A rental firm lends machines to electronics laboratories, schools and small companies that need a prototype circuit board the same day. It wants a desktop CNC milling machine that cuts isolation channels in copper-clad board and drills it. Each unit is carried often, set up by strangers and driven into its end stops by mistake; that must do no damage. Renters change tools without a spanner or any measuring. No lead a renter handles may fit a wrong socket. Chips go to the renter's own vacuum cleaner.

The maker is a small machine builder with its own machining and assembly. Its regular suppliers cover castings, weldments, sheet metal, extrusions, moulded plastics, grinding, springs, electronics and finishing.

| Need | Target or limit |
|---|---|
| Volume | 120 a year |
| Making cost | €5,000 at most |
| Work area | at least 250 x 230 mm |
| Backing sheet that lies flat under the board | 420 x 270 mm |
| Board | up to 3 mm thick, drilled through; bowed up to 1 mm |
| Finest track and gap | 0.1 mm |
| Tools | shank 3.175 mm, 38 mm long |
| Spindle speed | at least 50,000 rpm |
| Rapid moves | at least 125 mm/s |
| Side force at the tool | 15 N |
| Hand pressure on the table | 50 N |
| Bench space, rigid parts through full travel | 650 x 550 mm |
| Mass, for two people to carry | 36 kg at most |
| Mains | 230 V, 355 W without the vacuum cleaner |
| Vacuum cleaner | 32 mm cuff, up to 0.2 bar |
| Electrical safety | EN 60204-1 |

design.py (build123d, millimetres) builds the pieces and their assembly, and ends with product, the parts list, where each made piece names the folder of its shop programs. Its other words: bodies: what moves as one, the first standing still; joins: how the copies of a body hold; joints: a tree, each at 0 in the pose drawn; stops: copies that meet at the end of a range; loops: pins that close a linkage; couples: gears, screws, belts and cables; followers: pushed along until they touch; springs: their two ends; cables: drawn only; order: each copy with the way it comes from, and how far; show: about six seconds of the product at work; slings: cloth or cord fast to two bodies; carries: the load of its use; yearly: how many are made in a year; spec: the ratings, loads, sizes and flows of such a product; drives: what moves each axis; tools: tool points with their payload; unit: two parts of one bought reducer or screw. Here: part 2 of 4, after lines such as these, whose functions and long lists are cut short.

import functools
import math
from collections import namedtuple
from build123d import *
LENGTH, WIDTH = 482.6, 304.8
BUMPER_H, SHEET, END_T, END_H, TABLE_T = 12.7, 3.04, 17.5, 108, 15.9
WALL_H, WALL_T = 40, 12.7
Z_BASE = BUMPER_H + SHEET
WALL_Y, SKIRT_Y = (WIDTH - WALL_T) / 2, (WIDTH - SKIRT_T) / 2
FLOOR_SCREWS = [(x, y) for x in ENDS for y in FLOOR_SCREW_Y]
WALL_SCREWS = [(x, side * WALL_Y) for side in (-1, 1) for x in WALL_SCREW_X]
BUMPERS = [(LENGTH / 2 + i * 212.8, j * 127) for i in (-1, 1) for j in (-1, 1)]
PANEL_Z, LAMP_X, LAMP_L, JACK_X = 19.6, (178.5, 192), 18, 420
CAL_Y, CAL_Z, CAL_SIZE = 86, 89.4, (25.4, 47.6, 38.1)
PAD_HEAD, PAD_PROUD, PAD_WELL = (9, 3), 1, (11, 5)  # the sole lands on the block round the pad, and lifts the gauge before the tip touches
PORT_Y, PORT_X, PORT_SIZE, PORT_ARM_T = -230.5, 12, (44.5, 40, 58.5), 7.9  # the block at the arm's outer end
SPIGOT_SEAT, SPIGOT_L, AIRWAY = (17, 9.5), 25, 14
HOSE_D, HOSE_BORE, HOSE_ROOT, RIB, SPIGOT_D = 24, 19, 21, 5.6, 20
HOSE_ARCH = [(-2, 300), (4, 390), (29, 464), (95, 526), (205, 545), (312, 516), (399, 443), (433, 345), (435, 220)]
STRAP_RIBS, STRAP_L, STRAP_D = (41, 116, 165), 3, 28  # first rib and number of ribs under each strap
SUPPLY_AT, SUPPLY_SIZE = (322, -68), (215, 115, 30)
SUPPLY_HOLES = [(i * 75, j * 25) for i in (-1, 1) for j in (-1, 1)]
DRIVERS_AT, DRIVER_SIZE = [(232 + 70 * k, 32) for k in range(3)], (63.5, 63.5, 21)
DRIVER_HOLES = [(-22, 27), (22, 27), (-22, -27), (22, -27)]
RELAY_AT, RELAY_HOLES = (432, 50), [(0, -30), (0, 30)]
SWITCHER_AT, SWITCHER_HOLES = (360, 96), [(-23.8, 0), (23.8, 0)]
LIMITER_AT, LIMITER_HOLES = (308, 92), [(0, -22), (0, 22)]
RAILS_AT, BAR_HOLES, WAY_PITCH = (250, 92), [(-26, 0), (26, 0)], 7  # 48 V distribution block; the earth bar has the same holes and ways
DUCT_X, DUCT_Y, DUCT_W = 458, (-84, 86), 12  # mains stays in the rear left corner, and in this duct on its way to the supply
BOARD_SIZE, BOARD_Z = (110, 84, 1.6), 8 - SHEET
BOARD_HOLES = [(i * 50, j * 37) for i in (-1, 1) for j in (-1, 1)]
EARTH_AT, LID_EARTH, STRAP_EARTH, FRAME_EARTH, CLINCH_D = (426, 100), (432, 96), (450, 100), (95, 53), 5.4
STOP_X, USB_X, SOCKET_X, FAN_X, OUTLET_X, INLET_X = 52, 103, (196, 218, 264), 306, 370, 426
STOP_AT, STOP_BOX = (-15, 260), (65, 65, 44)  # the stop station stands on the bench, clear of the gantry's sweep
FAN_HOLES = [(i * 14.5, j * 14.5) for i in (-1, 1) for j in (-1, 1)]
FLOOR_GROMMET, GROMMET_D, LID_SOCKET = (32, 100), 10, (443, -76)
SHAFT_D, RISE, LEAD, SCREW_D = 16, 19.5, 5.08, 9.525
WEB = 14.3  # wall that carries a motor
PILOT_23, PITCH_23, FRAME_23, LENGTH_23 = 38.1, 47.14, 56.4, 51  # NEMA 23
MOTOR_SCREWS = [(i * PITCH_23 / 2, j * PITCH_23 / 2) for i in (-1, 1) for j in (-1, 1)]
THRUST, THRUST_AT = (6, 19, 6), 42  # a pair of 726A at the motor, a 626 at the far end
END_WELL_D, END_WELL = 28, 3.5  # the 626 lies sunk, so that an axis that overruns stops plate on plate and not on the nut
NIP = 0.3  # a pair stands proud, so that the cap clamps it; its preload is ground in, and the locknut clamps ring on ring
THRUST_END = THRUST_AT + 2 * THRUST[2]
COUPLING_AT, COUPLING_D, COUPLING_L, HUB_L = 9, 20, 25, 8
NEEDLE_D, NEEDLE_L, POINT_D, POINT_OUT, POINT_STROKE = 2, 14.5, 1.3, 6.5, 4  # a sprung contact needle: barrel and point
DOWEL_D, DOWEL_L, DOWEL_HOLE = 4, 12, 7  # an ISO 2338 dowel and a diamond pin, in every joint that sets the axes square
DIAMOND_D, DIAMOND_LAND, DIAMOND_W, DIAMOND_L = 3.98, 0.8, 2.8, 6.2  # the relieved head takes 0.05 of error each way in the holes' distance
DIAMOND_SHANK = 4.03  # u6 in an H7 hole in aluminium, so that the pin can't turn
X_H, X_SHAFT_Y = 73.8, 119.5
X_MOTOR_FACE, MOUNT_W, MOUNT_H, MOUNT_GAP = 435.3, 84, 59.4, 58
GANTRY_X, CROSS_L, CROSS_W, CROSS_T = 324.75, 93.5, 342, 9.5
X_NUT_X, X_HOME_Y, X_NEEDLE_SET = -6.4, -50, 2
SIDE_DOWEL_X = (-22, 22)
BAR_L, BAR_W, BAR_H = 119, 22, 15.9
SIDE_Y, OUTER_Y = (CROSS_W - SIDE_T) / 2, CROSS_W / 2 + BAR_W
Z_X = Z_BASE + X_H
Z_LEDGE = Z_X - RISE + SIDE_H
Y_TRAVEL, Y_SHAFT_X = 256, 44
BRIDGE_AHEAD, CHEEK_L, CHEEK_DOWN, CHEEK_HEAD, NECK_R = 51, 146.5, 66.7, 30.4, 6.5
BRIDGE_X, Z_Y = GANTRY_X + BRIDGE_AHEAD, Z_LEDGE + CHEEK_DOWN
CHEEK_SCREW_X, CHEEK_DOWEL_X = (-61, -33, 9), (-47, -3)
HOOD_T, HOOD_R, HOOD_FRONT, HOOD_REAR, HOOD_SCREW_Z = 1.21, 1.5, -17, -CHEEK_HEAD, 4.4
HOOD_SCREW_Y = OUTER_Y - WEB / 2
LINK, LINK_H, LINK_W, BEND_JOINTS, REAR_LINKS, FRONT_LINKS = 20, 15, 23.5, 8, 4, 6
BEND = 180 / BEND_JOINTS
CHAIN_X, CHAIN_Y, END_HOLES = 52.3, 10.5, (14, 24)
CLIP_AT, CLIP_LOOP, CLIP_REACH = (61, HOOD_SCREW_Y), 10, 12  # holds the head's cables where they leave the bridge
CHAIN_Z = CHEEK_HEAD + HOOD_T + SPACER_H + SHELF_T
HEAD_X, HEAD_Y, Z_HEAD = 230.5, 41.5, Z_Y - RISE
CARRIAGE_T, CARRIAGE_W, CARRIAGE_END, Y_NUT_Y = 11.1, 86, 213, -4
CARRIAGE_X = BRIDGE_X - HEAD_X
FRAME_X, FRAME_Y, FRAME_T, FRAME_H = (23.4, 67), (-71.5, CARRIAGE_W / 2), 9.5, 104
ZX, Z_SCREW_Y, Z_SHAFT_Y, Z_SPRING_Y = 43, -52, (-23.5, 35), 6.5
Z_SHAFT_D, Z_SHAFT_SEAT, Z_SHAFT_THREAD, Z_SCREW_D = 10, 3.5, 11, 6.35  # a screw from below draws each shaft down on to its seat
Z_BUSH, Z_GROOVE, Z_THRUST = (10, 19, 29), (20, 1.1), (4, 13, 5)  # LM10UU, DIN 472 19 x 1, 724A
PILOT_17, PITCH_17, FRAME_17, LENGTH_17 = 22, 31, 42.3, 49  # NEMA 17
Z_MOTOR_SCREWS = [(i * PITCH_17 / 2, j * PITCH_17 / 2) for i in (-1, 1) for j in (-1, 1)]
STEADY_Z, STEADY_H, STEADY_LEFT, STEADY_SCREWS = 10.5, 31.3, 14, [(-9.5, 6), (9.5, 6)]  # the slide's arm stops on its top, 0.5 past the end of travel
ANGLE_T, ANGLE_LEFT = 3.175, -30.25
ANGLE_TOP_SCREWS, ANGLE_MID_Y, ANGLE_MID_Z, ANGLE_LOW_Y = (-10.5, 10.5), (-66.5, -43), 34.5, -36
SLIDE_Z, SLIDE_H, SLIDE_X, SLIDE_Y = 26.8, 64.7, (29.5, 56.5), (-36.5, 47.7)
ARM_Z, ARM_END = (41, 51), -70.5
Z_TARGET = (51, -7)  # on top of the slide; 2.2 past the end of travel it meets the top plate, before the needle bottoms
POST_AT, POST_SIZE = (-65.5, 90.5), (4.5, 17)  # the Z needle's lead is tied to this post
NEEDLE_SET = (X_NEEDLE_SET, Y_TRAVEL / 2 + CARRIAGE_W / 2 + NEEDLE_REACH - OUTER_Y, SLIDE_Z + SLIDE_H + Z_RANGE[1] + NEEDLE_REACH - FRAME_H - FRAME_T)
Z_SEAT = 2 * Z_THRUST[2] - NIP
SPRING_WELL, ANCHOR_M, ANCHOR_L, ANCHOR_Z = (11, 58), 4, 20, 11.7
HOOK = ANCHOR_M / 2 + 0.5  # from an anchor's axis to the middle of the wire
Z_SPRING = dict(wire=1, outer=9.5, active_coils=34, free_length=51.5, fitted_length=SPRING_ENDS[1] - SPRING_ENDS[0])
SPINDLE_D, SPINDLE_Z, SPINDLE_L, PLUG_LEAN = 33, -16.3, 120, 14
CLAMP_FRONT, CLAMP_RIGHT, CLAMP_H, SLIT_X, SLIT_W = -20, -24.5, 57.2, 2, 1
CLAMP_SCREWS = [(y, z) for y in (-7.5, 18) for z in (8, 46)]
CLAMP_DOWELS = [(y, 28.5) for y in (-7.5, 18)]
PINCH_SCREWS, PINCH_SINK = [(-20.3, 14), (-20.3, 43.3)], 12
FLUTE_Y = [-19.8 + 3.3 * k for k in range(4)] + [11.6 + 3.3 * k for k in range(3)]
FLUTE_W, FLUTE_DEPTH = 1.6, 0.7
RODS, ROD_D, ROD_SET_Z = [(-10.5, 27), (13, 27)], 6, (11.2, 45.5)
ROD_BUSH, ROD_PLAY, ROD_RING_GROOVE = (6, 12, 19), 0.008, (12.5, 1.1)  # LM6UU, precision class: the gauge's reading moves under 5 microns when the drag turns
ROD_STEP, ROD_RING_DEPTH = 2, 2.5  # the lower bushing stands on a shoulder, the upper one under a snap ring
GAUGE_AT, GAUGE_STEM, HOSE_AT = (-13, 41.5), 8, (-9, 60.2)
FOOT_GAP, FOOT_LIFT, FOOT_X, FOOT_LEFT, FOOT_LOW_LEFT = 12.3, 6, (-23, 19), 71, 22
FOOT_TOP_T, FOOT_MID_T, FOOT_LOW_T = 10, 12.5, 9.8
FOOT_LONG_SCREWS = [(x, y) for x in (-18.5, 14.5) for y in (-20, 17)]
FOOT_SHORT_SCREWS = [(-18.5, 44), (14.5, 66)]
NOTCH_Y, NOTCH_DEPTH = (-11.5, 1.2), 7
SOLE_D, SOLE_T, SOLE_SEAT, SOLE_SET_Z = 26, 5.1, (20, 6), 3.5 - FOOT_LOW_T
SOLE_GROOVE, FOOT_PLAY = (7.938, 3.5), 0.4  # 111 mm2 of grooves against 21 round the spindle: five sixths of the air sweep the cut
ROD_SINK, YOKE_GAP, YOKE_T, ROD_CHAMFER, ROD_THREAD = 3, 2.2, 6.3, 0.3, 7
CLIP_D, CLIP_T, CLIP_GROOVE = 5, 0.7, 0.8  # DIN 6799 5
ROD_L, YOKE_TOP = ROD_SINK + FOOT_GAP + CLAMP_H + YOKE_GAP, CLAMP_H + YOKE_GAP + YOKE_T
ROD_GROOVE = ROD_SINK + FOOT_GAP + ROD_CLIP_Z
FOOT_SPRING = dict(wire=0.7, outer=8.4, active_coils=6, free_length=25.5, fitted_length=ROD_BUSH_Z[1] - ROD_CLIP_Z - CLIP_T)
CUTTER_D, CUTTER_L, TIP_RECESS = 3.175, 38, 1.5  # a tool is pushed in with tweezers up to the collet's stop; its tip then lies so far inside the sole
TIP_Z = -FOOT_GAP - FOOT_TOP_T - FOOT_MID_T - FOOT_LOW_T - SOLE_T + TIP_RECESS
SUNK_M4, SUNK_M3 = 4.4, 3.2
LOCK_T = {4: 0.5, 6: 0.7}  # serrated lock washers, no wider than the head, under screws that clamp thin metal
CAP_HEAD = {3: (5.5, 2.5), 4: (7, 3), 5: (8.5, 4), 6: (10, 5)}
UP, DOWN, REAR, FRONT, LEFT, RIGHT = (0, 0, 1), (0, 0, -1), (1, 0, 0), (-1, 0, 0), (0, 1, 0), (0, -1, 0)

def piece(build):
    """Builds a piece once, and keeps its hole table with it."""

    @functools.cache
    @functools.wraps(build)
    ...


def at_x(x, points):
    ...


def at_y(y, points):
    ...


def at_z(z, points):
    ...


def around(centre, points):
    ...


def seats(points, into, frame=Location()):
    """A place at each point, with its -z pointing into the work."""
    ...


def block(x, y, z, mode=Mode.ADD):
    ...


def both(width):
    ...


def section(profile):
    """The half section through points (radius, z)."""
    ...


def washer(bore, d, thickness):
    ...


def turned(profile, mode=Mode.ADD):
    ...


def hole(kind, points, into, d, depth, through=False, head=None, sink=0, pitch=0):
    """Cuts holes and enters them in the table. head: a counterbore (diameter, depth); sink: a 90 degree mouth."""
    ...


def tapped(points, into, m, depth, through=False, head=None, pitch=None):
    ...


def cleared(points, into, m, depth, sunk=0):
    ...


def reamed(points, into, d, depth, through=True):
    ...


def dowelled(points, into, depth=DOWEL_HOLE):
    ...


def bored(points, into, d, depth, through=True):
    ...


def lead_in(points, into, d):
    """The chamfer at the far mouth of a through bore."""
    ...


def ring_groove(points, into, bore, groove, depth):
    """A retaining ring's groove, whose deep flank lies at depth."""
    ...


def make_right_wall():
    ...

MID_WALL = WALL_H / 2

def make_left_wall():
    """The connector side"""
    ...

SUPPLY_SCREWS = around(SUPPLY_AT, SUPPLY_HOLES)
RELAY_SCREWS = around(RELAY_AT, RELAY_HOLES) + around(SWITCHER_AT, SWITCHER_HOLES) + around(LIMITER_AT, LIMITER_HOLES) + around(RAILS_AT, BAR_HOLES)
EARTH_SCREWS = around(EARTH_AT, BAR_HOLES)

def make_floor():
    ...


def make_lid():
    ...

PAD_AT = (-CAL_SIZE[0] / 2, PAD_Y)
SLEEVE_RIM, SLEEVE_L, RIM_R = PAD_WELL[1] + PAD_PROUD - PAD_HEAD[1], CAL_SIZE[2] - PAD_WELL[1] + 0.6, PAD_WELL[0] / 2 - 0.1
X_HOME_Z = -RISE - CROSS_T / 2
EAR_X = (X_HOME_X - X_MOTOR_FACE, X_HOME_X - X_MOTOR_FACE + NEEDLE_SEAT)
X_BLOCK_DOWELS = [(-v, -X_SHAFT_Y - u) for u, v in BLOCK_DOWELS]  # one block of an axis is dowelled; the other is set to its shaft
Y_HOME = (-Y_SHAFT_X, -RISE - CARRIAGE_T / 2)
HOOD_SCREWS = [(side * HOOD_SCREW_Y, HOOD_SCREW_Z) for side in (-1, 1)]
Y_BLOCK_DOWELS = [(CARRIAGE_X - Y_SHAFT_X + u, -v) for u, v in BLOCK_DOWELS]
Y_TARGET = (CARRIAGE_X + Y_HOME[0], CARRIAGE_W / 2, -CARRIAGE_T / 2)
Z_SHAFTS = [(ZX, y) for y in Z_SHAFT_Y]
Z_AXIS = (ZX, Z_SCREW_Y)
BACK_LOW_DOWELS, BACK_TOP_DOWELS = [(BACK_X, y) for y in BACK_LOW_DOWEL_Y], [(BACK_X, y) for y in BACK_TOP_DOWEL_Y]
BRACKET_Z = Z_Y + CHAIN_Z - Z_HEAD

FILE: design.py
ANGLE_X, ANGLE_Y, ANGLE_Z = FRAME_X[0] - ANGLE_T, FRAME_Y[0] - ANGLE_T, (-CARRIAGE_T, FRAME_H + FRAME_T)
ANGLE_FRONT_SCREWS = [(Z_SCREW_Y + v, FRAME_H + FRAME_T / 2) for v in ANGLE_TOP_SCREWS] + [(y, ANGLE_MID_Z) for y in ANGLE_MID_Y] + [(ANGLE_LOW_Y, -CARRIAGE_T / 2)]
ANGLE_SIDE_SCREWS = [(ZX + u, FRAME_H + FRAME_T / 2) for u in ANGLE_TOP_SCREWS]
ANGLE_LEGS = (FRAME_X[1] - ANGLE_X, ANGLE_LEFT - ANGLE_Y)


@piece
def make_z_cover():
    with BuildPart() as cover:
        with BuildSketch(Plane.XY.offset(ANGLE_Z[0])):
            Rectangle(ANGLE_LEGS[0], ANGLE_T, align=Align.MIN)
            Rectangle(ANGLE_T, ANGLE_LEGS[1], align=Align.MIN)
        extrude(amount=ANGLE_Z[1] - ANGLE_Z[0])
        cleared(at_x(0, around((-ANGLE_Y, 0), ANGLE_FRONT_SCREWS)), REAR, 3, ANGLE_T)
        cleared(at_y(0, around((-ANGLE_X, 0), ANGLE_SIDE_SCREWS)), LEFT, 3, ANGLE_T)
    return cover.part


SLIDE_GRIP = 17


@piece
def make_z_slide():
    with BuildPart() as slide:
        with BuildSketch(Plane.YZ.offset(SLIDE_X[0])) as outline:
            with Locations((SLIDE_Y[0], 0)):
                Rectangle(SLIDE_Y[1] - SLIDE_Y[0], SLIDE_H, align=Align.MIN)
            with Locations((ARM_END, ARM_Z[0])):
                Rectangle(SLIDE_Y[0] - ARM_END, ARM_Z[1] - ARM_Z[0], align=Align.MIN)
            fillet([outline.vertices().sort_by_distance((SLIDE_Y[0], z))[0] for z in ARM_Z], 4.5)
        extrude(amount=SLIDE_X[1] - SLIDE_X[0])
        bored(at_z(SLIDE_H, Z_SHAFTS), DOWN, Z_BUSH[1], SLIDE_H)
        lead_in(at_z(0, Z_SHAFTS), UP, Z_BUSH[1])
        for z, into in ((SLIDE_H, DOWN), (0, UP)):
            ring_groove(at_z(z, Z_SHAFTS), into, Z_BUSH[1], Z_GROOVE, SLIDE_H / 2 - Z_BUSH[2])
        hole("drill", [(ZX, Z_SPRING_Y, SLIDE_H)], DOWN, *SPRING_WELL)
        tapped([(SLIDE_X[1], Z_SPRING_Y, ANCHOR_Z)], FRONT, ANCHOR_M, SLIDE_X[1] - SLIDE_X[0], True)
        tapped([(*Z_AXIS, ARM_Z[1])], DOWN, 12, ARM_Z[1] - ARM_Z[0], True, pitch=1)
        tapped([(ZX, ARM_END, sum(ARM_Z) / 2)], LEFT, 3, Z_SCREW_Y - 5 - ARM_END, True)
        tapped([(*Z_TARGET, SLIDE_H)], DOWN, 4, 9.5)
        cleared(at_x(SLIDE_X[1], CLAMP_SCREWS), FRONT, 4, SLIDE_X[1] - SLIDE_X[0], SLIDE_X[1] - SLIDE_X[0] - SLIDE_GRIP)
        dowelled(at_x(SLIDE_X[0], CLAMP_DOWELS), REAR)
    return slide.part


FRONT_SETS = [(RODS[0][1], z) for z in ROD_SET_Z]
GAUGE_SET = (GAUGE_AT[1], ROD_SET_Z[1])


@piece
def make_spindle_clamp():
    rear = SLIDE_X[0]
    with BuildPart() as clamp:
        block((CLAMP_FRONT, rear), (CLAMP_RIGHT, SLIDE_Y[1]), (0, CLAMP_H))
        bored([(0, 0, CLAMP_H)], DOWN, SPINDLE_D, CLAMP_H)
        bored(at_z(CLAMP_H, RODS), DOWN, ROD_BUSH[1], CLAMP_H - ROD_STEP, False)
        ring_groove(at_z(CLAMP_H, RODS), DOWN, ROD_BUSH[1], ROD_RING_GROOVE, ROD_RING_DEPTH)
        hole("drill", at_z(0, RODS), UP, ROD_D + 2, ROD_STEP, True)
        reamed([(*GAUGE_AT, 0)], UP, GAUGE_STEM, CLAMP_H)
        block((SLIT_X - SLIT_W / 2, SLIT_X + SLIT_W / 2), (CLAMP_RIGHT, 0), (0, CLAMP_H), Mode.SUBTRACT)
        for y in FLUTE_Y:
            block((CLAMP_FRONT, CLAMP_FRONT + FLUTE_DEPTH), (y - FLUTE_W / 2, y + FLUTE_W / 2), (0, CLAMP_H), Mode.SUBTRACT)
        cleared(at_x(CLAMP_FRONT, PINCH_SCREWS), REAR, 3, SLIT_X - CLAMP_FRONT, PINCH_SINK)
        tapped(at_x(rear, PINCH_SCREWS), FRONT, 3, rear - SLIT_X, True, (3.4, 16))
        tapped(at_x(CLAMP_FRONT, FRONT_SETS + [GAUGE_SET]), REAR, 3, 4.5, True)
        tapped(at_x(rear, FRONT_SETS), FRONT, 3, 11.5, True)
        tapped(at_x(rear, CLAMP_SCREWS), FRONT, 4, 9.2)
        dowelled(at_x(rear, CLAMP_DOWELS), FRONT)
    return clamp.part


@piece
def make_foot_top():
    with BuildPart() as part:
        block(FOOT_X, (CLAMP_RIGHT, FOOT_LEFT), (-FOOT_TOP_T, 0))
        bored([(0, 0, 0)], DOWN, SPINDLE_D + FOOT_PLAY, FOOT_TOP_T)
        bored([(*HOSE_AT, 0)], DOWN, SPIGOT_SEAT[0], FOOT_TOP_T)
        hole("drill", at_z(0, RODS), DOWN, ROD_D + 0.1, ROD_SINK)
        cleared(at_z(-FOOT_TOP_T, RODS), UP, 3, FOOT_TOP_T, SUNK_M3)
        tapped(at_z(-FOOT_TOP_T, FOOT_LONG_SCREWS + FOOT_SHORT_SCREWS), UP, 3, 6.7)
        tapped([(FOOT_X[0], HOSE_AT[1], -FOOT_TOP_T / 2)], REAR, 3, 6.5, True)
    return part.part


@piece
def make_foot_duct():
    """The middle layer. Its channel leads the chips to the hose. Full suction lifts the foot with 8 N, or 14 N with the sole's grooves blocked, against 23 N of springs and weight."""
    with BuildPart() as part:
        block(FOOT_X, (CLAMP_RIGHT, FOOT_LEFT), (-FOOT_MID_T, 0))
        with BuildSketch():
            SlotCenterPoint((HOSE_AT[0] / 2, HOSE_AT[1] / 2), HOSE_AT, AIRWAY)
        extrude(amount=2.5 - FOOT_MID_T, mode=Mode.SUBTRACT)
        hole("drill", [(0, 0, 0)], DOWN, 24, FOOT_MID_T, True)
        cleared(at_z(0, FOOT_LONG_SCREWS), DOWN, 3, FOOT_MID_T)
        cleared(at_z(-FOOT_MID_T, FOOT_SHORT_SCREWS), UP, 3, FOOT_MID_T, SUNK_M3)
    return part.part


@piece
def make_foot_shoe():
    with BuildPart() as part:
        with BuildSketch():
            with Locations((FOOT_X[0], CLAMP_RIGHT)):
                Rectangle(FOOT_X[1] - FOOT_X[0], FOOT_LOW_LEFT - CLAMP_RIGHT, align=Align.MIN)
            with Locations((FOOT_X[0], sum(NOTCH_Y) / 2)):
                RectangleRounded(2 * NOTCH_DEPTH, NOTCH_Y[1] - NOTCH_Y[0], 3.5, mode=Mode.SUBTRACT)
        extrude(amount=-FOOT_LOW_T)
        bored([(0, 0, -FOOT_LOW_T)], UP, SOLE_SEAT[0], FOOT_LOW_T)
        cleared(at_z(-FOOT_LOW_T, FOOT_LONG_SCREWS), UP, 3, FOOT_LOW_T, SUNK_M3)
        tapped([(FOOT_X[1], 0, SOLE_SET_Z)], FRONT, 3, FOOT_X[1] - SOLE_SEAT[0] / 2 + 0.5, True)
    return part.part


SOLE = [(7, SOLE_SEAT[1]), (SOLE_SEAT[0] / 2 - 0.53, SOLE_SEAT[1]), (SOLE_SEAT[0] / 2 - 0.03, SOLE_SEAT[1] - 0.5), (SOLE_SEAT[0] / 2 - 0.03, 0),
        (SOLE_D / 2, 0), (SOLE_D / 2, 0.6 - SOLE_T), (SOLE_D / 2 - 0.6, -SOLE_T), (7, -SOLE_T)]


@piece
def make_sole():
    """Rides on the board, and is changed when worn; its grooves let air in over the cut."""
    with BuildPart() as sole:
        turned(SOLE)
        with BuildSketch(Plane.XY.offset(-SOLE_T)):
            Rectangle(SOLE_D, SOLE_GROOVE[0])
            Rectangle(SOLE_GROOVE[0], SOLE_D)
        extrude(amount=SOLE_GROOVE[1], mode=Mode.SUBTRACT)
    return sole.part


@piece
def make_foot_rod():
    """Hardened between its threads and ground, as the bushings' balls run on it."""
    r, c = ROD_D / 2, ROD_CHAMFER
    with BuildPart() as rod:
        turned([(0, 0), (r - c, 0), (r, c), (r, ROD_GROOVE), (CLIP_D / 2, ROD_GROOVE), (CLIP_D / 2, ROD_GROOVE + CLIP_GROOVE), (r, ROD_GROOVE + CLIP_GROOVE),
                (r, ROD_L - c), (r - c, ROD_L), (0, ROD_L)])
        tapped([(0, 0, 0)], UP, 3, ROD_THREAD)
        tapped([(0, 0, ROD_L)], DOWN, 3, ROD_THREAD)
    return rod.part


@piece
def make_yoke():
    with BuildPart() as yoke:
        block((RODS[0][0] - 5.5, RODS[1][0] + 5.5), both(10), (0, YOKE_T))
        cleared([(x, 0, YOKE_T) for x, _ in RODS], DOWN, 3, YOKE_T)
    return yoke.part


def coil(wire, outer, fitted_length, **_):
    with BuildPart() as spring:
        turned(washer(outer - 2 * wire, outer, fitted_length))
    return spring.part


@piece
def make_z_spring():
    """An extension spring, drawn as a tube with the eyes of its two hooks"""
    with BuildPart() as spring:
        add(coil(**Z_SPRING))
        with Locations([Pos(0, 0, z) * Rot(90, 0, 0) for z in (HOOK, Z_SPRING["fitted_length"] - HOOK)]):
            Cylinder(ANCHOR_M / 2, 2 * Z_SPRING["outer"], mode=Mode.SUBTRACT)
    return spring.part


@piece
def make_foot_spring():
    return coil(**FOOT_SPRING)


def board():
    with BuildPart() as part:
        with BuildSketch():
            RectangleRounded(*BOARD_SIZE[:2], 2)
            with Locations(BOARD_HOLES):
                Circle(1.6, mode=Mode.SUBTRACT)
        extrude(amount=BOARD_SIZE[2])
    return part.part


@piece
def make_controller_board():
    return board()


@piece
def make_inverter_board():
    return board()


# =====================================================================================================
# Bought parts, to their catalogue sizes
# =====================================================================================================
def shank(m, length, top=0):
    return [(m / 2, top), (m / 2, 0.1 * m - length), (0.4 * m, -length), (0, -length)]


def hexagon(across, z, height, mode=Mode.ADD):
    with BuildSketch(Plane.XY.offset(z)) as outline:
        RegularPolygon(across / 2, 6, major_radius=False)
    extrude(outline.sketch, amount=height, mode=mode)


@piece
def make_cap_screw(m, length):
    d, key = CAP_HEAD[m]
    with BuildPart() as screw:
        turned([(0, m), (d / 2 - 0.1 * m, m), (d / 2, 0.9 * m), (d / 2, 0)] + shank(m, length))
        hexagon(key, m, -0.55 * m, Mode.SUBTRACT)
    return screw.part


@piece
def make_pan_screw(m, length):
    d, height = {3: (5.6, 2.4), 4: (8, 3.1)}[m]
    with BuildPart() as screw:
        turned([(0, height), (0.28 * d, height), (0.44 * d, 0.75 * height), (d / 2, 0.4 * height), (d / 2, 0)] + shank(m, length))
        with Locations((0, 0, height)):
            Box(0.55 * d, 0.12 * d, height, mode=Mode.SUBTRACT)
            Box(0.12 * d, 0.55 * d, height, mode=Mode.SUBTRACT)
    return screw.part


@piece
def make_button_screw(m, length):
    d, height, rim, crown, key = {4: (7.6, 2.2, 0.4, 3.2, 2.5)}[m]
    with BuildPart() as screw:
        with BuildSketch(Plane.XZ):
            with BuildLine():
                Polyline((d / 2, rim), (d / 2, 0), *shank(m, length), (0, height), (crown / 2, height))
                RadiusArc((crown / 2, height), (d / 2, rim), m)
            make_face()
        revolve(axis=Axis.Z)
        hexagon(key, height, -0.6 * height, Mode.SUBTRACT)
    return screw.part


@piece
def make_flat_screw(m, length):
    with BuildPart() as screw:
        turned([(0, 0), (1.12 * m, 0)] + shank(m, length, -0.62 * m))
        hexagon(2, 0, -1.3, Mode.SUBTRACT)
    return screw.part


@piece
def make_set_screw(m, length):
    with BuildPart() as screw:
        turned([(0, 0)] + shank(m, length))
        hexagon(m / 2, 0, -0.39 * length, Mode.SUBTRACT)
    return screw.part


@piece
def make_hex_bolt(m, length, across, height):
    with BuildPart() as bolt:
        turned([(0, 0)] + shank(m, length))
        hexagon(across, 0, height)
    return bolt.part


@piece
def make_nut(m, across, height):
    with BuildPart() as nut:
        hexagon(across, 0, height)
        Cylinder(m / 2, 3 * height, mode=Mode.SUBTRACT)
    return nut.part


@piece
def make_locknut(m, across, height, total):
    """Its nylon collar is on top."""
    with BuildPart() as nut:
        hexagon(across, 0, height)
        turned([(0, height), (0.47 * across, height), (0.4 * across, total), (0, total)])
        Cylinder(m / 2, 3 * total, mode=Mode.SUBTRACT)
    return nut.part


@piece
def make_tie_post():
    d, length = POST_SIZE
    with BuildPart() as post:
        turned([(0, length), (d / 2, length), (d / 2, 0)] + shank(3, 6))
    return post.part


@piece
def make_clinch_nut():
    with BuildPart() as nut:
        turned([(2, -0.9), (CLINCH_D / 2, -0.9), (CLINCH_D / 2, 0), (3.95, 0), (3.95, 2), (2, 2)])
    return nut.part


@piece
def make_tube(bore, d, length):
    with BuildPart() as tube:
        turned(washer(bore, d, length))
    return tube.part


@piece
def make_pin(d, length, chamfer):
    with BuildPart() as pin:
        turned([(0, 0), (d / 2 - chamfer, 0), (d / 2, chamfer), (d / 2, length - chamfer), (d / 2 - chamfer, length), (0, length)])
    return pin.part


@piece
def make_diamond_pin():
    """A round shank, and a head that is relieved along x and bears on two lands."""
    r, land, waist = DIAMOND_D / 2, DIAMOND_LAND / 2, DIAMOND_W / 2
    shoulder = DOWEL_L - DIAMOND_L
    with BuildPart() as pin:
        turned([(0, 0), (DIAMOND_SHANK / 2 - 0.4, 0), (DIAMOND_SHANK / 2, 0.4), (DIAMOND_SHANK / 2, shoulder), (r, shoulder), (r, DOWEL_L - 0.6), (r - 0.6, DOWEL_L), (0, DOWEL_L)])
        edge = math.sqrt(r**2 - land**2)
        with BuildSketch(Plane.XY.offset(shoulder)), PolarLocations(0, 2):
            Polygon((land, -edge), (DOWEL_D, -edge), (DOWEL_D, edge), (land, edge), (waist, 0), align=None)
        extrude(amount=DIAMOND_L, mode=Mode.SUBTRACT)
    return pin.part


@piece
def make_lock_washer(m):
    """Drawn pressed flat, without its serrations"""
    with BuildPart() as lock:
        turned(washer({4: 4.3, 6: 6.4}[m], CAP_HEAD[m][0], LOCK_T[m]))
    return lock.part


@piece
def make_shaft(d, length, chamfer):
    """Ground between centres."""
    with BuildPart() as shaft:
        turned([(0, 1.7), (1, 0), (d / 2 - chamfer, 0), (d / 2, chamfer), (d / 2, length - chamfer), (d / 2 - chamfer, length), (1, length), (0, length - 1.7)])
    return shaft.part


Z_SHAFT_L = Z_SHAFT_SEAT + FRAME_H + FRAME_T


@piece
def make_z_shaft():
    with BuildPart() as shaft:
        add(make_pin(Z_SHAFT_D - 0.02, Z_SHAFT_L, 0.5))
        tapped([(0, 0, 0)], UP, 4, Z_SHAFT_THREAD)
    return shaft.part


@piece
def make_ball_bushing(bore, d, length, over=0.02):
    with BuildPart() as bush:
        grooves = [p for z in (0.14 * length, 0.86 * length - 1.4) for p in ((d / 2, z), (d / 2 - 0.5, z), (d / 2 - 0.5, z + 1.4), (d / 2, z + 1.4))]
        turned([((bore + over) / 2, 0), (d / 2 - 0.4, 0), (d / 2, 0.4), *grooves, (d / 2, length - 0.4), (d / 2 - 0.4, length), ((bore + over) / 2, length)])
    return bush.part


@piece
def make_open_ring(bore, d, thickness, gap):
    """A retaining ring or an E-clip."""
    with BuildPart() as ring:
        turned(washer(bore, d, thickness))
        block((0, d), both(gap), (0, thickness), Mode.SUBTRACT)
    return ring.part


@piece
def make_bumper():
    with BuildPart() as bumper:
        turned([(2.2, 0), (11, 0), (11, -2), (9.8, -3.5), (8.8, 1.5 - BUMPER_H), (7.4, -BUMPER_H), (4.6, -BUMPER_H), (4.6, -5), (2.2, -5)])
    return bumper.part


@piece
def make_grommet():
    r, bore = GROMMET_D / 2, 2
    with BuildPart() as grommet:
        turned([(bore / 2, -1.2), (r, -1.2), (r + 0.8, 0), (r, 0), (r, SHEET), (r + 2, SHEET), (r + 2, SHEET + 1.2), (bore / 2, SHEET + 1.2)])
    return grommet.part


@piece
def make_cable_clip():
    with BuildPart() as clip:
        block((-CLIP_REACH, 5), both(10), (0, 2))
        with Locations(Pos(-CLIP_REACH, 0, CLIP_LOOP / 2 + 1) * Rot(90, 0, 0)):
            Cylinder(CLIP_LOOP / 2 + 1, 10)
            Cylinder(CLIP_LOOP / 2, 10, mode=Mode.SUBTRACT)
        cleared([(0, 0, 2)], DOWN, 4, 2)
    return clip.part


@piece
def make_needle():
    """The barrel, with a barb that bites into its bush."""
    r = NEEDLE_D / 2 + 0.01
    with BuildPart() as barrel:
        turned([(0, 0), (r - 0.3, 0), (r, -0.3), (r, -7.5), (r + 0.035, -9), (r, -9), (r, -NEEDLE_L), (0, -NEEDLE_L)])
        hole("drill", [(0, 0, -NEEDLE_L)], UP, POINT_D + 0.06, POINT_OUT + POINT_STROKE + 0.5)
    return barrel.part


@piece
def make_needle_point():
    r = POINT_D / 2
    with BuildPart() as point:
        with Locations((0, 0, -NEEDLE_L)):
            Cylinder(r, 2 * POINT_OUT)
        fillet(point.edges().sort_by(Axis.Z)[0], r - 0.05)
    return point.part


def rotor_outline(shaft, drum, length, out, gap=0.0):
    """A stepper's shaft and rotor; with a gap, the room that they turn in."""
    r, big = shaft / 2 + gap, drum / 2 + gap
    return [(0, out), (r, out), (r, gap - 10), (big, gap - 10), (big, 14 - length - gap), (r, 14 - length - gap), (r, 9 - length - gap), (0, 9 - length - gap)]


@piece
def make_xy_motor():
    with BuildPart() as motor:
        with BuildSketch():
            RectangleRounded(FRAME_23, FRAME_23, 5.5)
            with Locations(MOTOR_SCREWS):
                Circle(2.3, mode=Mode.SUBTRACT)
        extrude(amount=-5)
        with BuildSketch(Plane.XY.offset(-5)):
            Rectangle(FRAME_23, FRAME_23)
            with GridLocations(FRAME_23, FRAME_23, 2, 2):
                RectangleRounded(19, 19, 4.5, mode=Mode.SUBTRACT)
        extrude(amount=5 - LENGTH_23)
        turned([(0, 0), (PILOT_23 / 2 - 0.02, 0), (PILOT_23 / 2 - 0.02, 1.6), (0, 1.6)])
        turned(rotor_outline(6.35, 30, LENGTH_23, 2, 0.04), Mode.SUBTRACT)
    return motor.part


@piece
def make_rotor(shaft, drum, length, out):
    with BuildPart() as rotor:
        turned(rotor_outline(shaft, drum, length, out))
        block((shaft / 2 - 0.5, shaft), both(shaft), (out - 9, out), Mode.SUBTRACT)
    return rotor.part


@piece
def make_z_motor():
    with BuildPart() as motor:
        for z, height, width, corner in ((0, 7.5, FRAME_17, 3), (-7.5, 32.5, FRAME_17 - 0.8, 6.5), (-40, LENGTH_17 - 40, FRAME_17, 3)):
            with BuildSketch(Plane.XY.offset(z)) as outline:
                Rectangle(width, width)
                chamfer(outline.vertices(), corner)
            extrude(amount=-height)
        turned([(0, 0), (PILOT_17 / 2 - 0.02, 0), (PILOT_17 / 2 - 0.02, 2), (0, 2)])
        turned(rotor_outline(5, 22, LENGTH_17, 3, 0.04), Mode.SUBTRACT)
        hole("drill", at_z(0, Z_MOTOR_SCREWS), DOWN, 3, 5)
        hole("drill", [(0, 0, -LENGTH_17)], UP, 10, 7)
    return motor.part


@piece
def make_gland():
    with BuildPart() as gland:
        hexagon(13, 0, 2.5)
        hexagon(14, 4, 6.5)
        turned([(2.5, -6), (5, -6), (5, 4), (6.8, 10.5), (6.3, 12.3), (4.5, 13.5), (2.5, 13.5)])
        Cylinder(2.5, 40, mode=Mode.SUBTRACT)
    return gland.part


@piece
def make_coupling(d, length, motor_bore, screw_bore):
    """A beam coupling with a clamp hub at each end; their slits and screws are left out"""
    with BuildPart() as coupling:
        beams = [p for k in range(4) for z in [length / 2 - 3 + 1.8 * k] for p in ((d / 2, z), (d / 2 - 2.5, z), (d / 2 - 2.5, z + 0.6), (d / 2, z + 0.6))]
        turned([(motor_bore / 2, 0), (d / 2, 0), *beams, (d / 2, length), (screw_bore / 2, length), (screw_bore / 2, length / 2), (motor_bore / 2, length / 2)])
    return coupling.part


JAW_L, JAW_ANGLE, JAW_R = COUPLING_L - 2 * HUB_L, 60, 5


def jaws(count, height, angle, mode=Mode.ADD):
    with PolarLocations(0, count, -angle / 2):
        add(Solid.revolve(section(washer(2 * JAW_R, COUPLING_D, height)), angle, Axis.Z), mode=mode)


@piece
def make_jaw_hub(bore):
    """A clamp hub; its jaws stand on z = 0. Its slit and screw are left out"""
    with BuildPart() as hub:
        turned(washer(bore, COUPLING_D, -HUB_L))
        jaws(2, JAW_L - 1, JAW_ANGLE)
    return hub.part


@piece
def make_spider():
    with BuildPart() as spider:
        turned(washer(7, COUPLING_D - 0.4, JAW_L))
        jaws(4, JAW_L, JAW_ANGLE - 1, Mode.SUBTRACT)  # the jaws squeeze its legs
    return spider.part


SCREW_START = COUPLING_AT + COUPLING_L / 2 + 0.5
X_SPAN, Y_SPAN = X_MOTOR_FACE - END_T + END_WELL, 2 * OUTER_Y - WEB + END_WELL


@piece
def make_lead_screw(span):
    """Rolled thread between turned ends: coupling seat, M6 locknut thread and the two bearing journals."""
    r, big, thread = THRUST[0] / 2, SCREW_D / 2, COUPLING_AT + COUPLING_L + 0.5
    tight = r + 0.003  # k5: the far bearing is pressed on
    with BuildPart() as screw:
        turned([(0, SCREW_START), (2.2, SCREW_START), (2.5, SCREW_START + 0.3), (2.5, thread), (r, thread), (r, THRUST_END), (big, THRUST_END),
                (big, span), (tight, span), (tight, span + THRUST[2] - 0.4), (r - 0.4, span + THRUST[2]), (0, span + THRUST[2])])
    return screw.part


Z_THRUST_AT = FRAME_H + FRAME_T - STEADY_Z - Z_SEAT
Z_SCREW_END = Z_THRUST_AT + 16.5
Z_COUPLING_AT, Z_COUPLING_L = 6, 18

@piece
def make_z_screw():
    start, thread, r, big = Z_COUPLING_AT + Z_COUPLING_L / 2 + 0.5, Z_COUPLING_AT + Z_COUPLING_L + 1, Z_THRUST[0] / 2, Z_SCREW_D / 2
    with BuildPart() as screw:
        turned([(0, start), (r, start), (r, thread), (big, thread), (big, Z_THRUST_AT), (r, Z_THRUST_AT), (r, Z_SCREW_END), (0, Z_SCREW_END)])
    return screw.part


@piece
def make_lead_nut(screw, nose, nose_length, d, length):
    """Anti-backlash nut: threaded nose, body, and the cam collar that takes up the play."""
    r = screw / 2 + 0.05
    with BuildPart() as nut:
        turned([(r, -nose_length), (nose / 2, -nose_length), (nose / 2, 0), (d / 2, 0), (d / 2, 0.35 * length), (d / 2 - 2, 0.35 * length), (d / 2 - 2, 0.65 * length),
                (d / 2 - 0.5, 0.65 * length), (d / 2 - 0.5, length), (r, length)])
        for side in (-1, 1):
            block((side * d / 2 - 1, side * d / 2 + 1), both(d), (0.06 * length, 0.35 * length), Mode.SUBTRACT)
    return nut.part


CAP_SCREW_SEAT = Plane(origin=(0, 0, SPINDLE_L - 10), z_dir=(-0.86, -0.51, 0)).location * Pos(0, 0, SPINDLE_D / 2 - 2)
COLLET = [(2.8, -16), (2.25, -13), (2.25, 8), (2.5, 8), (2.5, 14)]


def spindle_shaft(gap=0.0):
    return [(0, -16), (3.5 + gap, -16), (4.5 + gap, -14), (4.5 + gap, 20 - gap), (8 + gap, 20 - gap), (8 + gap, 70 + gap), (4.5 + gap, 70 + gap), (4.5 + gap, 95 + gap), (0, 95 + gap)]


@piece
def make_spindle():
    r = SPINDLE_D / 2 - 0.01
    with BuildPart() as body:
        turned([(0, -9), (7, -9), (11, -3), (11, 0), (r - 0.5, 0), (r, 0.5), (r, SPINDLE_L), (0, SPINDLE_L)])
        turned(spindle_shaft(0.04), Mode.SUBTRACT)
        with Locations(CAP_SCREW_SEAT):
            Cylinder(2.8, 4, align=(Align.CENTER, Align.CENTER, Align.MIN), mode=Mode.SUBTRACT)
    return body.part


@piece
def make_spindle_shaft():
    with BuildPart() as shaft:
        turned(spindle_shaft())
        turned([(0, -16), COLLET[0], (2.5, -14.36), COLLET[-1], (0, COLLET[-1][1])], Mode.SUBTRACT)
    return shaft.part


@piece
def make_collet():
    """Takes 1/8 in shanks up to a depth stop; the knob screws it into the shaft's cone."""
    stop = TIP_Z + CUTTER_L - SPINDLE_Z
    with BuildPart() as collet:
        turned([(CUTTER_D / 2 - 0.04, -16), *COLLET, (0, COLLET[-1][1]), (0, stop), (CUTTER_D / 2 - 0.04, stop)])
        with Locations((0, 0, -16)), PolarLocations(2, 3):
            Box(4, 0.3, 24, mode=Mode.SUBTRACT)
    return collet.part


PLUG_SEAT = Pos(0, -27.5, SPINDLE_L - 3) * Rot(PLUG_LEAN, 0, 0)


@piece
def make_spindle_cap():
    """End cap with the collet knob and the slanted socket."""
    r, top = SPINDLE_D / 2, SPINDLE_L
    with BuildPart() as cap:
        with Locations(PLUG_SEAT):
            Cone(8.5, 10, 19, align=(Align.CENTER, Align.CENTER, Align.MAX))
        block(both(17), (-26, -12), (top - 19, top))
        block(both(9), (12, r + 2.5), (top - 29, top - 11))
        block(both(5), (12, r + 1), (top - 11, top))
        with Locations(PLUG_SEAT), Locations((0, 0, -8)):
            Cylinder(6, 8, align=(Align.CENTER, Align.CENTER, Align.MIN), mode=Mode.SUBTRACT)
        with Locations(PLUG_SEAT):
            Cylinder(9.2, 10, align=(Align.CENTER, Align.CENTER, Align.MIN), mode=Mode.SUBTRACT)
        Cylinder(r - 0.01, top, align=(Align.CENTER, Align.CENTER, Align.MIN), mode=Mode.SUBTRACT)
        turned([(0, top), (r, top), (r, top + 3.5), (11, top + 8), (7.5, top + 8.5), (7.5, top + 11), (11, top + 11), (12, top + 13), (9.8, top + 33), (8.5, top + 34.5), (0, top + 34.5)])
        with PolarLocations(13.3, 8), Locations(Pos(0, 0, top + 25) * Rot(0, -6.3, 0)):
            Cylinder(3, 20, mode=Mode.SUBTRACT)
    return cap.part


@piece
def make_spindle_plug():
    with BuildPart() as plug:
        rings = [p for z in (8, 17) for p in ((8.6, z), (7.9, z), (7.9, z + 3.5), (8.6, z + 3.5))]
        turned([(0, -8), (6, -8), (6, 0), (8.6, 0), *rings, (8.6, 26.5), (0, 26.5)])
    return plug.part


@piece
def make_plug_boot():
    with BuildPart() as boot:
        turned([(0, 0), (8, 0), (7.5, 12), (7.5, 18.5), (6.5, 20.5), (4.8, 20.5), (3.9, 45), (0, 45)])
    return boot.part


@piece
def make_cutter():
    with BuildPart() as cutter:
        turned([(0, 0), (0.05, 0), (CUTTER_D / 2, 2.7), (CUTTER_D / 2, CUTTER_L), (0, CUTTER_L)])
        block((0.05, CUTTER_D), both(CUTTER_D), (0, 6), Mode.SUBTRACT)
    return cutter.part


GAUGE_H, PLUNGER_D = 58.5, 4.5


@piece
def make_gauge():
    with BuildPart() as gauge:
        with BuildSketch(Plane.XY.offset(1.5)):
            RectangleRounded(10, 10, 3.5)
        extrude(amount=GAUGE_H - 1.5)
        turned([(0, -45), (GAUGE_STEM / 2 - 0.01, -45), (GAUGE_STEM / 2 - 0.01, 0), (4.7, 0), (4.7, 1.5), (0, 1.5)])
        hole("drill", [(0, 0, -45)], UP, PLUNGER_D + 0.06, 55)
    return gauge.part


@piece
def make_gauge_boot():
    with BuildPart() as boot:
        turned([(0, 0), (3.4, 0), (3, 20), (0, 20)])
    return boot.part


@piece
def make_supply():
    length, width, height = SUPPLY_SIZE
    with BuildPart() as supply:
        block(both(length), both(width), (0, height))
        block((length / 2 - 16, length / 2), (2 - width / 2, width / 2 - 2), (16, height), Mode.SUBTRACT)
        with Locations((length / 2 - 8, 0, 17)), GridLocations(0, 9.5, 1, 9):
            Cylinder(3.2, 2)
        with Locations((-45, 0, height)), PolarLocations(18, 12):
            Box(18, 4, 2, mode=Mode.SUBTRACT)
        hole("drill", at_z(0, SUPPLY_HOLES), UP, 4, 5)
    return supply.part


@piece
def make_driver():
    length, width, height = DRIVER_SIZE
    with BuildPart() as driver:
        block(both(length), both(width), (0, 3))
        block(both(length), (-22, 11), (3, height))
        block(both(length - 2), (11, 22), (3, 15))
        with Locations((0, 16.5, 15)), GridLocations(5.08, 0, 12, 1):
            Cylinder(1.6, 3, mode=Mode.SUBTRACT)
        cleared(at_z(3, DRIVER_HOLES), DOWN, 3, 3)
    return driver.part


@piece
def make_relay():
    with BuildPart() as relay:
        block(both(14), both(68), (0, 2))
        block(both(33), both(50), (0, 27))
        with Locations((0, 0, 30)), GridLocations(18, 16, 2, 3):
            Box(6.3, 0.8, 6)
        cleared(at_z(2, RELAY_HOLES), DOWN, 4, 2)
    return relay.part


@piece
def make_switcher():
    with BuildPart() as relay:
        block(both(58), both(44), (0, 3))
        block(both(58), both(44), (3, 23))
        with Locations(at_z(13, SWITCHER_HOLES)):
            Box(12, 11, 20, mode=Mode.SUBTRACT)
        with Locations((0, 0, 24)), GridLocations(44, 28, 2, 2):
            Cylinder(4, 2)
        cleared(at_z(3, SWITCHER_HOLES), DOWN, 4, 3)
    return relay.part


@piece
def make_limiter():
    with BuildPart() as limiter:
        block(both(28), both(52), (0, 3))
        block(both(28), both(34), (3, 20))
        with Locations((0, 0, 20)), GridLocations(0, 22, 1, 2):
            Cylinder(2.5, 3, mode=Mode.SUBTRACT)
        cleared(at_z(3, LIMITER_HOLES), DOWN, 4, 3)
    return limiter.part


@piece
def make_rails():
    """Two insulated rails of six terminals each."""
    with BuildPart() as rails:
        block(both(60), both(20), (0, 3))
        block(both(6 * WAY_PITCH), both(20), (3, 16))
        with Locations((0, 0, 16)), GridLocations(WAY_PITCH, 10, 6, 2):
            Cylinder(2, 3, mode=Mode.SUBTRACT)
        cleared(at_z(3, BAR_HOLES), DOWN, 4, 3)
    return rails.part


@piece
def make_earth_bar():
    """Each conductor has a way and a clamping screw of its own."""
    with BuildPart() as bar:
        block(both(60), both(9), (0, 2))
        block(both(6 * WAY_PITCH), both(9), (2, 9))
        with GridLocations(WAY_PITCH, 0, 6, 1):
            with Locations((0, 0, 10)):
                Cylinder(2.8, 2)
            with Locations(Pos(0, 0, 4.5) * Rot(90, 0, 0)):
                Cylinder(1.6, 9, mode=Mode.SUBTRACT)
        cleared(at_z(2, BAR_HOLES), DOWN, 4, 2)
    return bar.part


@piece
def make_mains_duct():
    """Drawn with its cover on"""
    with BuildPart() as duct:
        block(both(DUCT_W), DUCT_Y, (0, DUCT_W))
        block(both(DUCT_W - 2), DUCT_Y, (1, DUCT_W - 1), Mode.SUBTRACT)
    return duct.part


@piece
def make_fan():
    with BuildPart() as fan:
        with BuildSketch():
            RectangleRounded(35, 35, 3)
            Circle(16.5, mode=Mode.SUBTRACT)
            Circle(8)
            with PolarLocations(12, 7):
                Rectangle(11, 2, rotation=25)
        extrude(amount=10)
        cleared(at_z(10, FAN_HOLES), DOWN, 3, 10)
    return fan.part


MAINS_FLANGE = 3


@piece
def make_mains_socket(window, pitch, depth, shift):
    """An IEC 60320 inlet or outlet with a screw flange; shift leaves room for switch and fuse."""
    with BuildPart() as socket:
        with BuildSketch():
            RectangleRounded(pitch + 8, window[1] + 4, 3)
        extrude(amount=MAINS_FLANGE)
        with BuildSketch():
            RectangleRounded(window[0] - 0.6, window[1] - 0.6, 3.5)
        extrude(amount=-depth)
        with BuildSketch(Plane.XY.offset(MAINS_FLANGE)), Locations((shift, 0)):
            RectangleRounded(24, 16, 3)
        extrude(amount=-15, mode=Mode.SUBTRACT)
        with Locations([(shift + x, y, -7) for x, y in ((-7, -2), (0, 2), (7, -2))]):
            Box(2, 4, 10)
        if shift:
            with Locations((-1.6 * shift, 0, MAINS_FLANGE + 1.5)):
                Box(10, 18, 3)
        cleared([(side * pitch / 2, 0, MAINS_FLANGE) for side in (-1, 1)], DOWN, 3, MAINS_FLANGE)
    return socket.part


@piece
def make_panel_socket(m, d, height, bore, keys=()):
    with BuildPart() as socket:
        turned([(0, -15), (m / 2, -15), (m / 2, 0), (d / 2, 0), (d / 2, height), (bore / 2, height), (bore / 2, -8), (0, -8)])
        for angle in keys:
            with PolarLocations(bore / 2, 1, angle), Locations((0, 0, (height - 8) / 2)):
                Box(1.6, 1.4, height + 8)
    return socket.part


@piece
def make_round_plug(pin, d, length, keys=()):
    with BuildPart() as plug:
        ribs = [p for k in range(5) for z, r in [(length + 3.2 * k + 1, 0.4 * d - 0.35 * k)] for p in ((r - 1, z - 1), (r - 1, z), (r, z), (r, z + 2.2))]
        turned([(0, -8), (pin / 2, -8), (pin / 2, 0), (d / 2, 0), (d / 2, 0.6 * length), (0.42 * d, length), *ribs, (0, length + 16)])
        for angle in keys:
            with PolarLocations(pin / 2, 1, angle), Locations((0, 0, -4)):
                Box(1.8, 1.6, 8, mode=Mode.SUBTRACT)
    return plug.part


@piece
def make_lamp():
    with BuildPart() as lamp:
        turned([(0, -LAMP_L), (3, -LAMP_L), (3, 0), (3.7, 0), (3.3, 1.5), (2, 1.5), (2, 0.6), (1.5, 0.6), (1.4, 1.6), (0.8, 2.3), (0, 2.5)])
    return lamp.part


@piece
def make_stop_button():
    with BuildPart() as button:
        turned([(0, -20), (11, -20), (11, 0), (14.5, 0), (14.5, 8), (9, 8), (9, 15), (20, 15), (20, 22), (15, 27), (0, 29)])
    return button.part


@piece
def make_stop_box():
    """The station's box, with the gland for its lead."""
    with BuildPart() as box:
        with BuildSketch():
            RectangleRounded(*STOP_BOX[:2], 6)
        extrude(amount=STOP_BOX[2])
        fillet(box.edges().group_by(Axis.Z)[-1], 3)
        with Locations(Pos(0, -STOP_BOX[1] / 2 - 7, 13) * Rot(90, 0, 0)):
            Cylinder(7.5, 14)
        hole("drill", [(0, 0, STOP_BOX[2])], DOWN, 22, 20)
    return box.part


@piece
def make_lug(bore, d):
    with BuildPart() as lug:
        turned(washer(bore, d, 0.6))
        block((bore / 2 + 0.5, d / 2 + 3), both(3), (0, 0.6))
        block((d / 2 + 1.5, d / 2 + 6), both(3), (0, 2.6))
    return lug.part


def link_front():
    """Outer cheeks round the pivot at the origin."""
    with BuildSketch() as cheek:
        Circle(LINK_H / 2)
        Rectangle(LINK / 2 + 2, LINK_H, align=(Align.MIN, Align.CENTER))
        Circle(2.1, mode=Mode.SUBTRACT)
    for z in (0, LINK_W - 1.5):
        extrude(cheek.sketch.moved(Pos(0, 0, z)), amount=1.5)


def link_rear(x):
    """Inner cheeks with the pins at x."""
    with BuildSketch() as cheek:
        with Locations((x, 0)):
            Circle(LINK_H / 2 - 0.5)
            Rectangle(LINK / 2 + 2, LINK_H - 1, align=(Align.MAX, Align.CENTER))
    for z in (1.7, LINK_W - 3.2):
        extrude(cheek.sketch.moved(Pos(0, 0, z)), amount=1.5)
    for z in (0.9, LINK_W - 0.9):
        with Locations((x, 0, z)):
            Cylinder(1.9, 1.8)


def link_bars(x):
    block((x - 2, x + 2), both(LINK_H - 1), (0, 3.2))
    block((x - 2, x + 2), both(LINK_H - 1), (LINK_W - 3.2, LINK_W))
    for y, half in ((LINK_H / 2 - 0.6, 5.5), (0.6 - LINK_H / 2, 4)):
        block((x - half, x + half), (y - 0.6, y + 0.6), (3.3, LINK_W - 3.3))
        block((x - 2, x + 2), (y - 0.6, y + 0.6), (0, LINK_W))


@piece
def make_chain_link():
    with BuildPart() as link:
        link_front()
        link_rear(LINK)
        link_bars(LINK / 2)
    return link.part


def link_tab(way):
    block(sorted((way * LINK / 2, way * (END_HOLES[1] + 5))), both(LINK_H), (0, 1.5))
    cleared([(way * x, 0, 1.5) for x in END_HOLES], DOWN, 3, 1.5)


@piece
def make_chain_end(way):
    """way -1: the fixed end, with pins; way 1: the moving end, with holes."""
    with BuildPart() as link:
        link_front() if way > 0 else link_rear(0)
        for side in (-1, 1):
            block(sorted((way * 8, way * 10.5)), sorted((side * (LINK_H / 2 - 1.2), side * LINK_H / 2)), (0, LINK_W))
        for z in ((0, 3.2), (LINK_W - 3.2, LINK_W)):
            block(sorted((way * 8, way * 10.5)), both(LINK_H), z)
        block(sorted((way * 10.5, way * 13)), both(LINK_H), (1.5, LINK_W), Mode.SUBTRACT)
        link_tab(way)
    return link.part


# =====================================================================================================
# Where things stand
# =====================================================================================================
BASE = Pos(0, 0, Z_BASE)
FLOOR = Pos(0, 0, BUMPER_H)
LID = BASE * Pos(0, 0, WALL_H)
TABLE = BASE * Pos(0, 0, END_H)
REAR_PLATE = BASE * Pos(LENGTH - END_T, 0, 0)
CAL = BASE * Pos(0, CAL_Y, CAL_Z)
PAD_SEAT = CAL * Pos(*PAD_AT, CAL_SIZE[2] - PAD_WELL[1])
PORT = BASE * Pos(LENGTH, PORT_Y, 0)
PORT_BLOCK = PORT * Pos(PORT_ARM_T, 0, 0)
PORT_TOP = PORT_BLOCK * Pos(PORT_X, 0, PORT_SIZE[2])
X_SOCKET = LID * Pos(*LID_SOCKET, SHEET)
STOP = Pos(*STOP_AT) * Rot(0, 0, 90)  # its lead enters from behind
MOUNT = Pos(X_MOTOR_FACE, 0, Z_X)
CROSS = Pos(GANTRY_X, 0, Z_X - RISE)
LEDGE = Pos(GANTRY_X, 0, Z_LEDGE)
BRIDGE = Pos(BRIDGE_X, 0, Z_Y)
HEAD = Pos(HEAD_X, HEAD_Y, Z_HEAD)
TOP = HEAD * Pos(0, 0, FRAME_H)
STEADY = HEAD * Pos(*Z_AXIS, STEADY_Z)
SLIDE = HEAD * Pos(0, 0, SLIDE_Z)
SPINDLE = SLIDE * Pos(0, 0, SPINDLE_Z)
FOOT = SLIDE * Pos(0, 0, -FOOT_GAP)
SHOE = FOOT * Pos(0, 0, -FOOT_TOP_T - FOOT_MID_T)
FOOT_LUG = SLIDE * Pos(*RODS[1], YOKE_TOP) * Rot(0, 0, 90)
PAD_LUG = PAD_SEAT * Pos(0, 0, -SLEEVE_L) * Rot(180, 0, -100)
EARTH_BAR = BASE * Pos(*EARTH_AT, 0.5)
EARTH_SEATS = [LID * Pos(*LID_EARTH) * Rot(180, 0, 180), LID * Pos(*STRAP_EARTH, SHEET) * Rot(0, 0, -90), REAR_PLATE * Plane(origin=(0, *FRAME_EARTH), x_dir=RIGHT, z_dir=FRONT).location]
EARTH_LUGS = [seat * Pos(0, 0, 0.5) for seat in EARTH_SEATS]
CLIP = BRIDGE * Pos(*CLIP_AT, CHEEK_HEAD + HOOD_T)
HOSE_FROM, HOSE_TO = (FOOT * Pos(*HOSE_AT)).position, PORT_TOP.position
HOSE_WAY = Vector(HOSE_TO.X - HOSE_FROM.X, HOSE_TO.Y - HOSE_FROM.Y)
HOSE = Plane(origin=(HOSE_FROM.X, HOSE_FROM.Y, 0), x_dir=HOSE_WAY, z_dir=UP).location
CHAIN_BRACKET = HEAD * Pos(FRAME_X[1], 0, BRACKET_Z)
ALONG_X, ALONG_Y = Plane(origin=(0, 0, 0), x_dir=RIGHT, z_dir=FRONT).location, Plane(origin=(0, 0, 0), x_dir=REAR, z_dir=RIGHT).location
X_DRIVE, Y_DRIVE = MOUNT * ALONG_X, BRIDGE * Pos(0, OUTER_Y, 0) * ALONG_Y
DRIVES = (X_DRIVE, Y_DRIVE)
Z_DRIVE = TOP * Pos(*Z_AXIS, FRAME_T) * Rot(180, 0, 0)
BLOCKS = [CROSS * Pos(0, side * X_SHAFT_Y, RISE) * ALONG_X for side in (-1, 1)] + [HEAD * Pos(CARRIAGE_X + side * Y_SHAFT_X, 0, RISE) * ALONG_Y for side in (-1, 1)]
BRACKETS = [CROSS * Pos(X_NUT_X, 0, RISE) * ALONG_X, HEAD * Pos(CARRIAGE_X, Y_NUT_Y, RISE) * ALONG_Y]
BEARINGS = [drive * Pos(0, 0, z) for drive in DRIVES for z in (THRUST_END - THRUST[2], THRUST_AT)]
END_BEARINGS = [drive * Pos(0, 0, span) for drive, span in zip(DRIVES, (X_SPAN, Y_SPAN))]
Z_BEARINGS = [STEADY * Pos(0, 0, z) for z in (Z_SEAT - Z_THRUST[2], -NIP)]
NEEDLES = seats([(EAR_X[1], X_HOME_Y, X_HOME_Z)], FRONT, MOUNT) + seats(at_y(OUTER_Y, [Y_HOME]), RIGHT, BRIDGE) + seats([(*Z_TARGET, FRAME_T)], DOWN, TOP)
BARRELS = [place * Pos(0, 0, z) for place, z in zip(NEEDLES, NEEDLE_SET)]
TARGETS = seats([(CROSS_L / 2, X_HOME_Y, -CROSS_T / 2)], FRONT, CROSS) + seats([Y_TARGET], RIGHT, HEAD) + seats([(*Z_TARGET, SLIDE_H)], DOWN, SLIDE)


def on_wall(side, x, z, out=0):
    return BASE * Plane(origin=(x, side * (WIDTH / 2 + out), z), x_dir=(-side, 0, 0), z_dir=(0, side, 0)).location


SOCKETS = [on_wall(1, x, MID_WALL) for x in SOCKET_X]


def pinned(points, way, frame):
    """Places of a joint's dowel and its diamond pin. Each stands out of its seat by half, and the pin's lands lie square to the line between them."""
    first, second = (Vector(p) for p in points)
    return tuple(frame * Plane(origin=p - Vector(way) * DOWEL_L / 2, x_dir=second - first, z_dir=way).location for p in (first, second))


BLOCK_PINS = [pinned(at_z(0, X_BLOCK_DOWELS), UP, CROSS), pinned(at_z(0, Y_BLOCK_DOWELS), UP, HEAD)]
SIDE_PINS = [pinned([(x, side * SIDE_Y, 0) for x in SIDE_DOWEL_X], UP, CROSS) for side in (-1, 1)]
BAR_PINS = [pinned([(x, side * CROSS_W / 2, -BAR_H / 2) for x in SIDE_DOWEL_X], (0, side, 0), LEDGE) for side in (-1, 1)]
CHEEK_PINS = [pinned([(BRIDGE_AHEAD + x, side * HOOD_SCREW_Y, 0) for x in CHEEK_DOWEL_X], UP, LEDGE) for side in (-1, 1)]
BACK_PINS = [pinned(at_z(0, BACK_LOW_DOWELS), DOWN, HEAD), pinned(at_z(0, BACK_TOP_DOWELS), UP, TOP)]
CLAMP_PINS = [pinned(at_x(SLIDE_X[0], CLAMP_DOWELS), FRONT, SLIDE)]
FLOOR_SEATS, SUPPLY_SEATS = (seats(at_z(0, points), UP, FLOOR) for points in (FLOOR_SCREWS, SUPPLY_SCREWS))
HOOD_SEATS = [p for side in (-1, 1) for p in seats(at_x(side * (CHEEK_L / 2 + HOOD_T), HOOD_SCREWS), (-side, 0, 0), BRIDGE)]
Z_SHAFT_SEATS = seats(at_z(SUNK_M4 + LOCK_T[4] - CARRIAGE_T, Z_SHAFTS), UP, HEAD)


def chain_pivots():
    """Each link's place, from the fixed end; the last place is the moving end's."""
    places = [BRIDGE * Pos(CHAIN_X, CHAIN_Y, CHAIN_Z) * Rot(0, 0, -90)]
    for k in range(1, REAR_LINKS + BEND_JOINTS + FRONT_LINKS):
        places.append(places[-1] * Pos(LINK, 0, 0) * Rot(0, 0, -BEND if REAR_LINKS <= k < REAR_LINKS + BEND_JOINTS else 0))
    return places


CHAIN = chain_pivots()


def hose_path():
    """Straight over both spigots, and an arch between them."""
    first, last = Vector(0, 0, HOSE_FROM.Z), Vector(HOSE_WAY.length, 0, HOSE_TO.Z)
    lift = Vector(0, 0, SPIGOT_L + 3)
    with BuildLine() as path:
        Line(first, first + lift)
        Spline(first + lift, *[(s, 0, z) for s, z in HOSE_ARCH], last + lift, tangents=(UP, DOWN))
        Line(last + lift, last)
    return path.wire()


def across(path, way):
    return Plane(origin=path @ way, x_dir=LEFT, z_dir=path % way)


@piece
def make_hose():
    """Ribbed; the straps for the leads are drawn as one with it"""
    path = hose_path()
    ribs = round(path.length / RIB)
    strapped = {first + k for first in STRAP_RIBS for k in range(STRAP_L)}
    rings = [(0, HOSE_ROOT)]
    for k in range(ribs):
        if k in STRAP_RIBS:
            rings += [(k + 0.1, STRAP_D), (k + STRAP_L - 0.1, STRAP_D), (k + STRAP_L, HOSE_ROOT)]
        elif k not in strapped:
            rings += [(k + 0.22, HOSE_D), (k + 0.78, HOSE_D), (k + 1, HOSE_ROOT)]
    with BuildPart() as hose:
        add(Solid.make_loft([Wire.make_circle(d / 2, across(path, k / ribs)) for k, d in rings], ruled=True))
        with BuildSketch(across(path, 0)):
            Circle(HOSE_BORE / 2)
        sweep(path=path, mode=Mode.SUBTRACT)
    return hose.part


if __name__ == "__main__":
    cap, pan, flat, grub = make_cap_screw, make_pan_screw, make_flat_screw, make_set_screw
    dowel, diamond, xy_nut = make_pin(DOWEL_D, DOWEL_L, 0.4), make_diamond_pin(), make_lead_nut(SCREW_D, 16, 11, 20.8, 35)
    assembly = Compound(children=[
        # base
        FLOOR * make_floor(),  # Floor-1
        *[FLOOR * Pos(*p) * make_bumper() for p in BUMPERS],  # Rubber foot
        *[p * pan(4, 12) for p in seats(at_z(-5, BUMPERS), UP, FLOOR)],  # Rubber foot screw
        *[p * make_clinch_nut() for p in seats(at_z(0, BUMPERS), DOWN, BASE) + seats(at_z(0, RELAY_SCREWS + EARTH_SCREWS), UP, FLOOR) + [LID * Pos(*LID_EARTH, SHEET)] + seats([(*STRAP_EARTH, 0)], UP, LID)],  # Clinch nut
        BASE * Pos(0, -WALL_Y, 0) * make_right_wall(),  # Right wall-1
        BASE * Pos(0, WALL_Y, 0) * make_left_wall(),  # Left wall-1
        *[p * flat(3, 10) for p in seats(at_z(0, WALL_SCREWS), UP, FLOOR)],  # Wall screw
        LID * make_lid(),  # Lid-1
        *[p * flat(3, 10) for p in seats(at_z(SHEET, WALL_SCREWS), DOWN, LID)],  # Lid screw
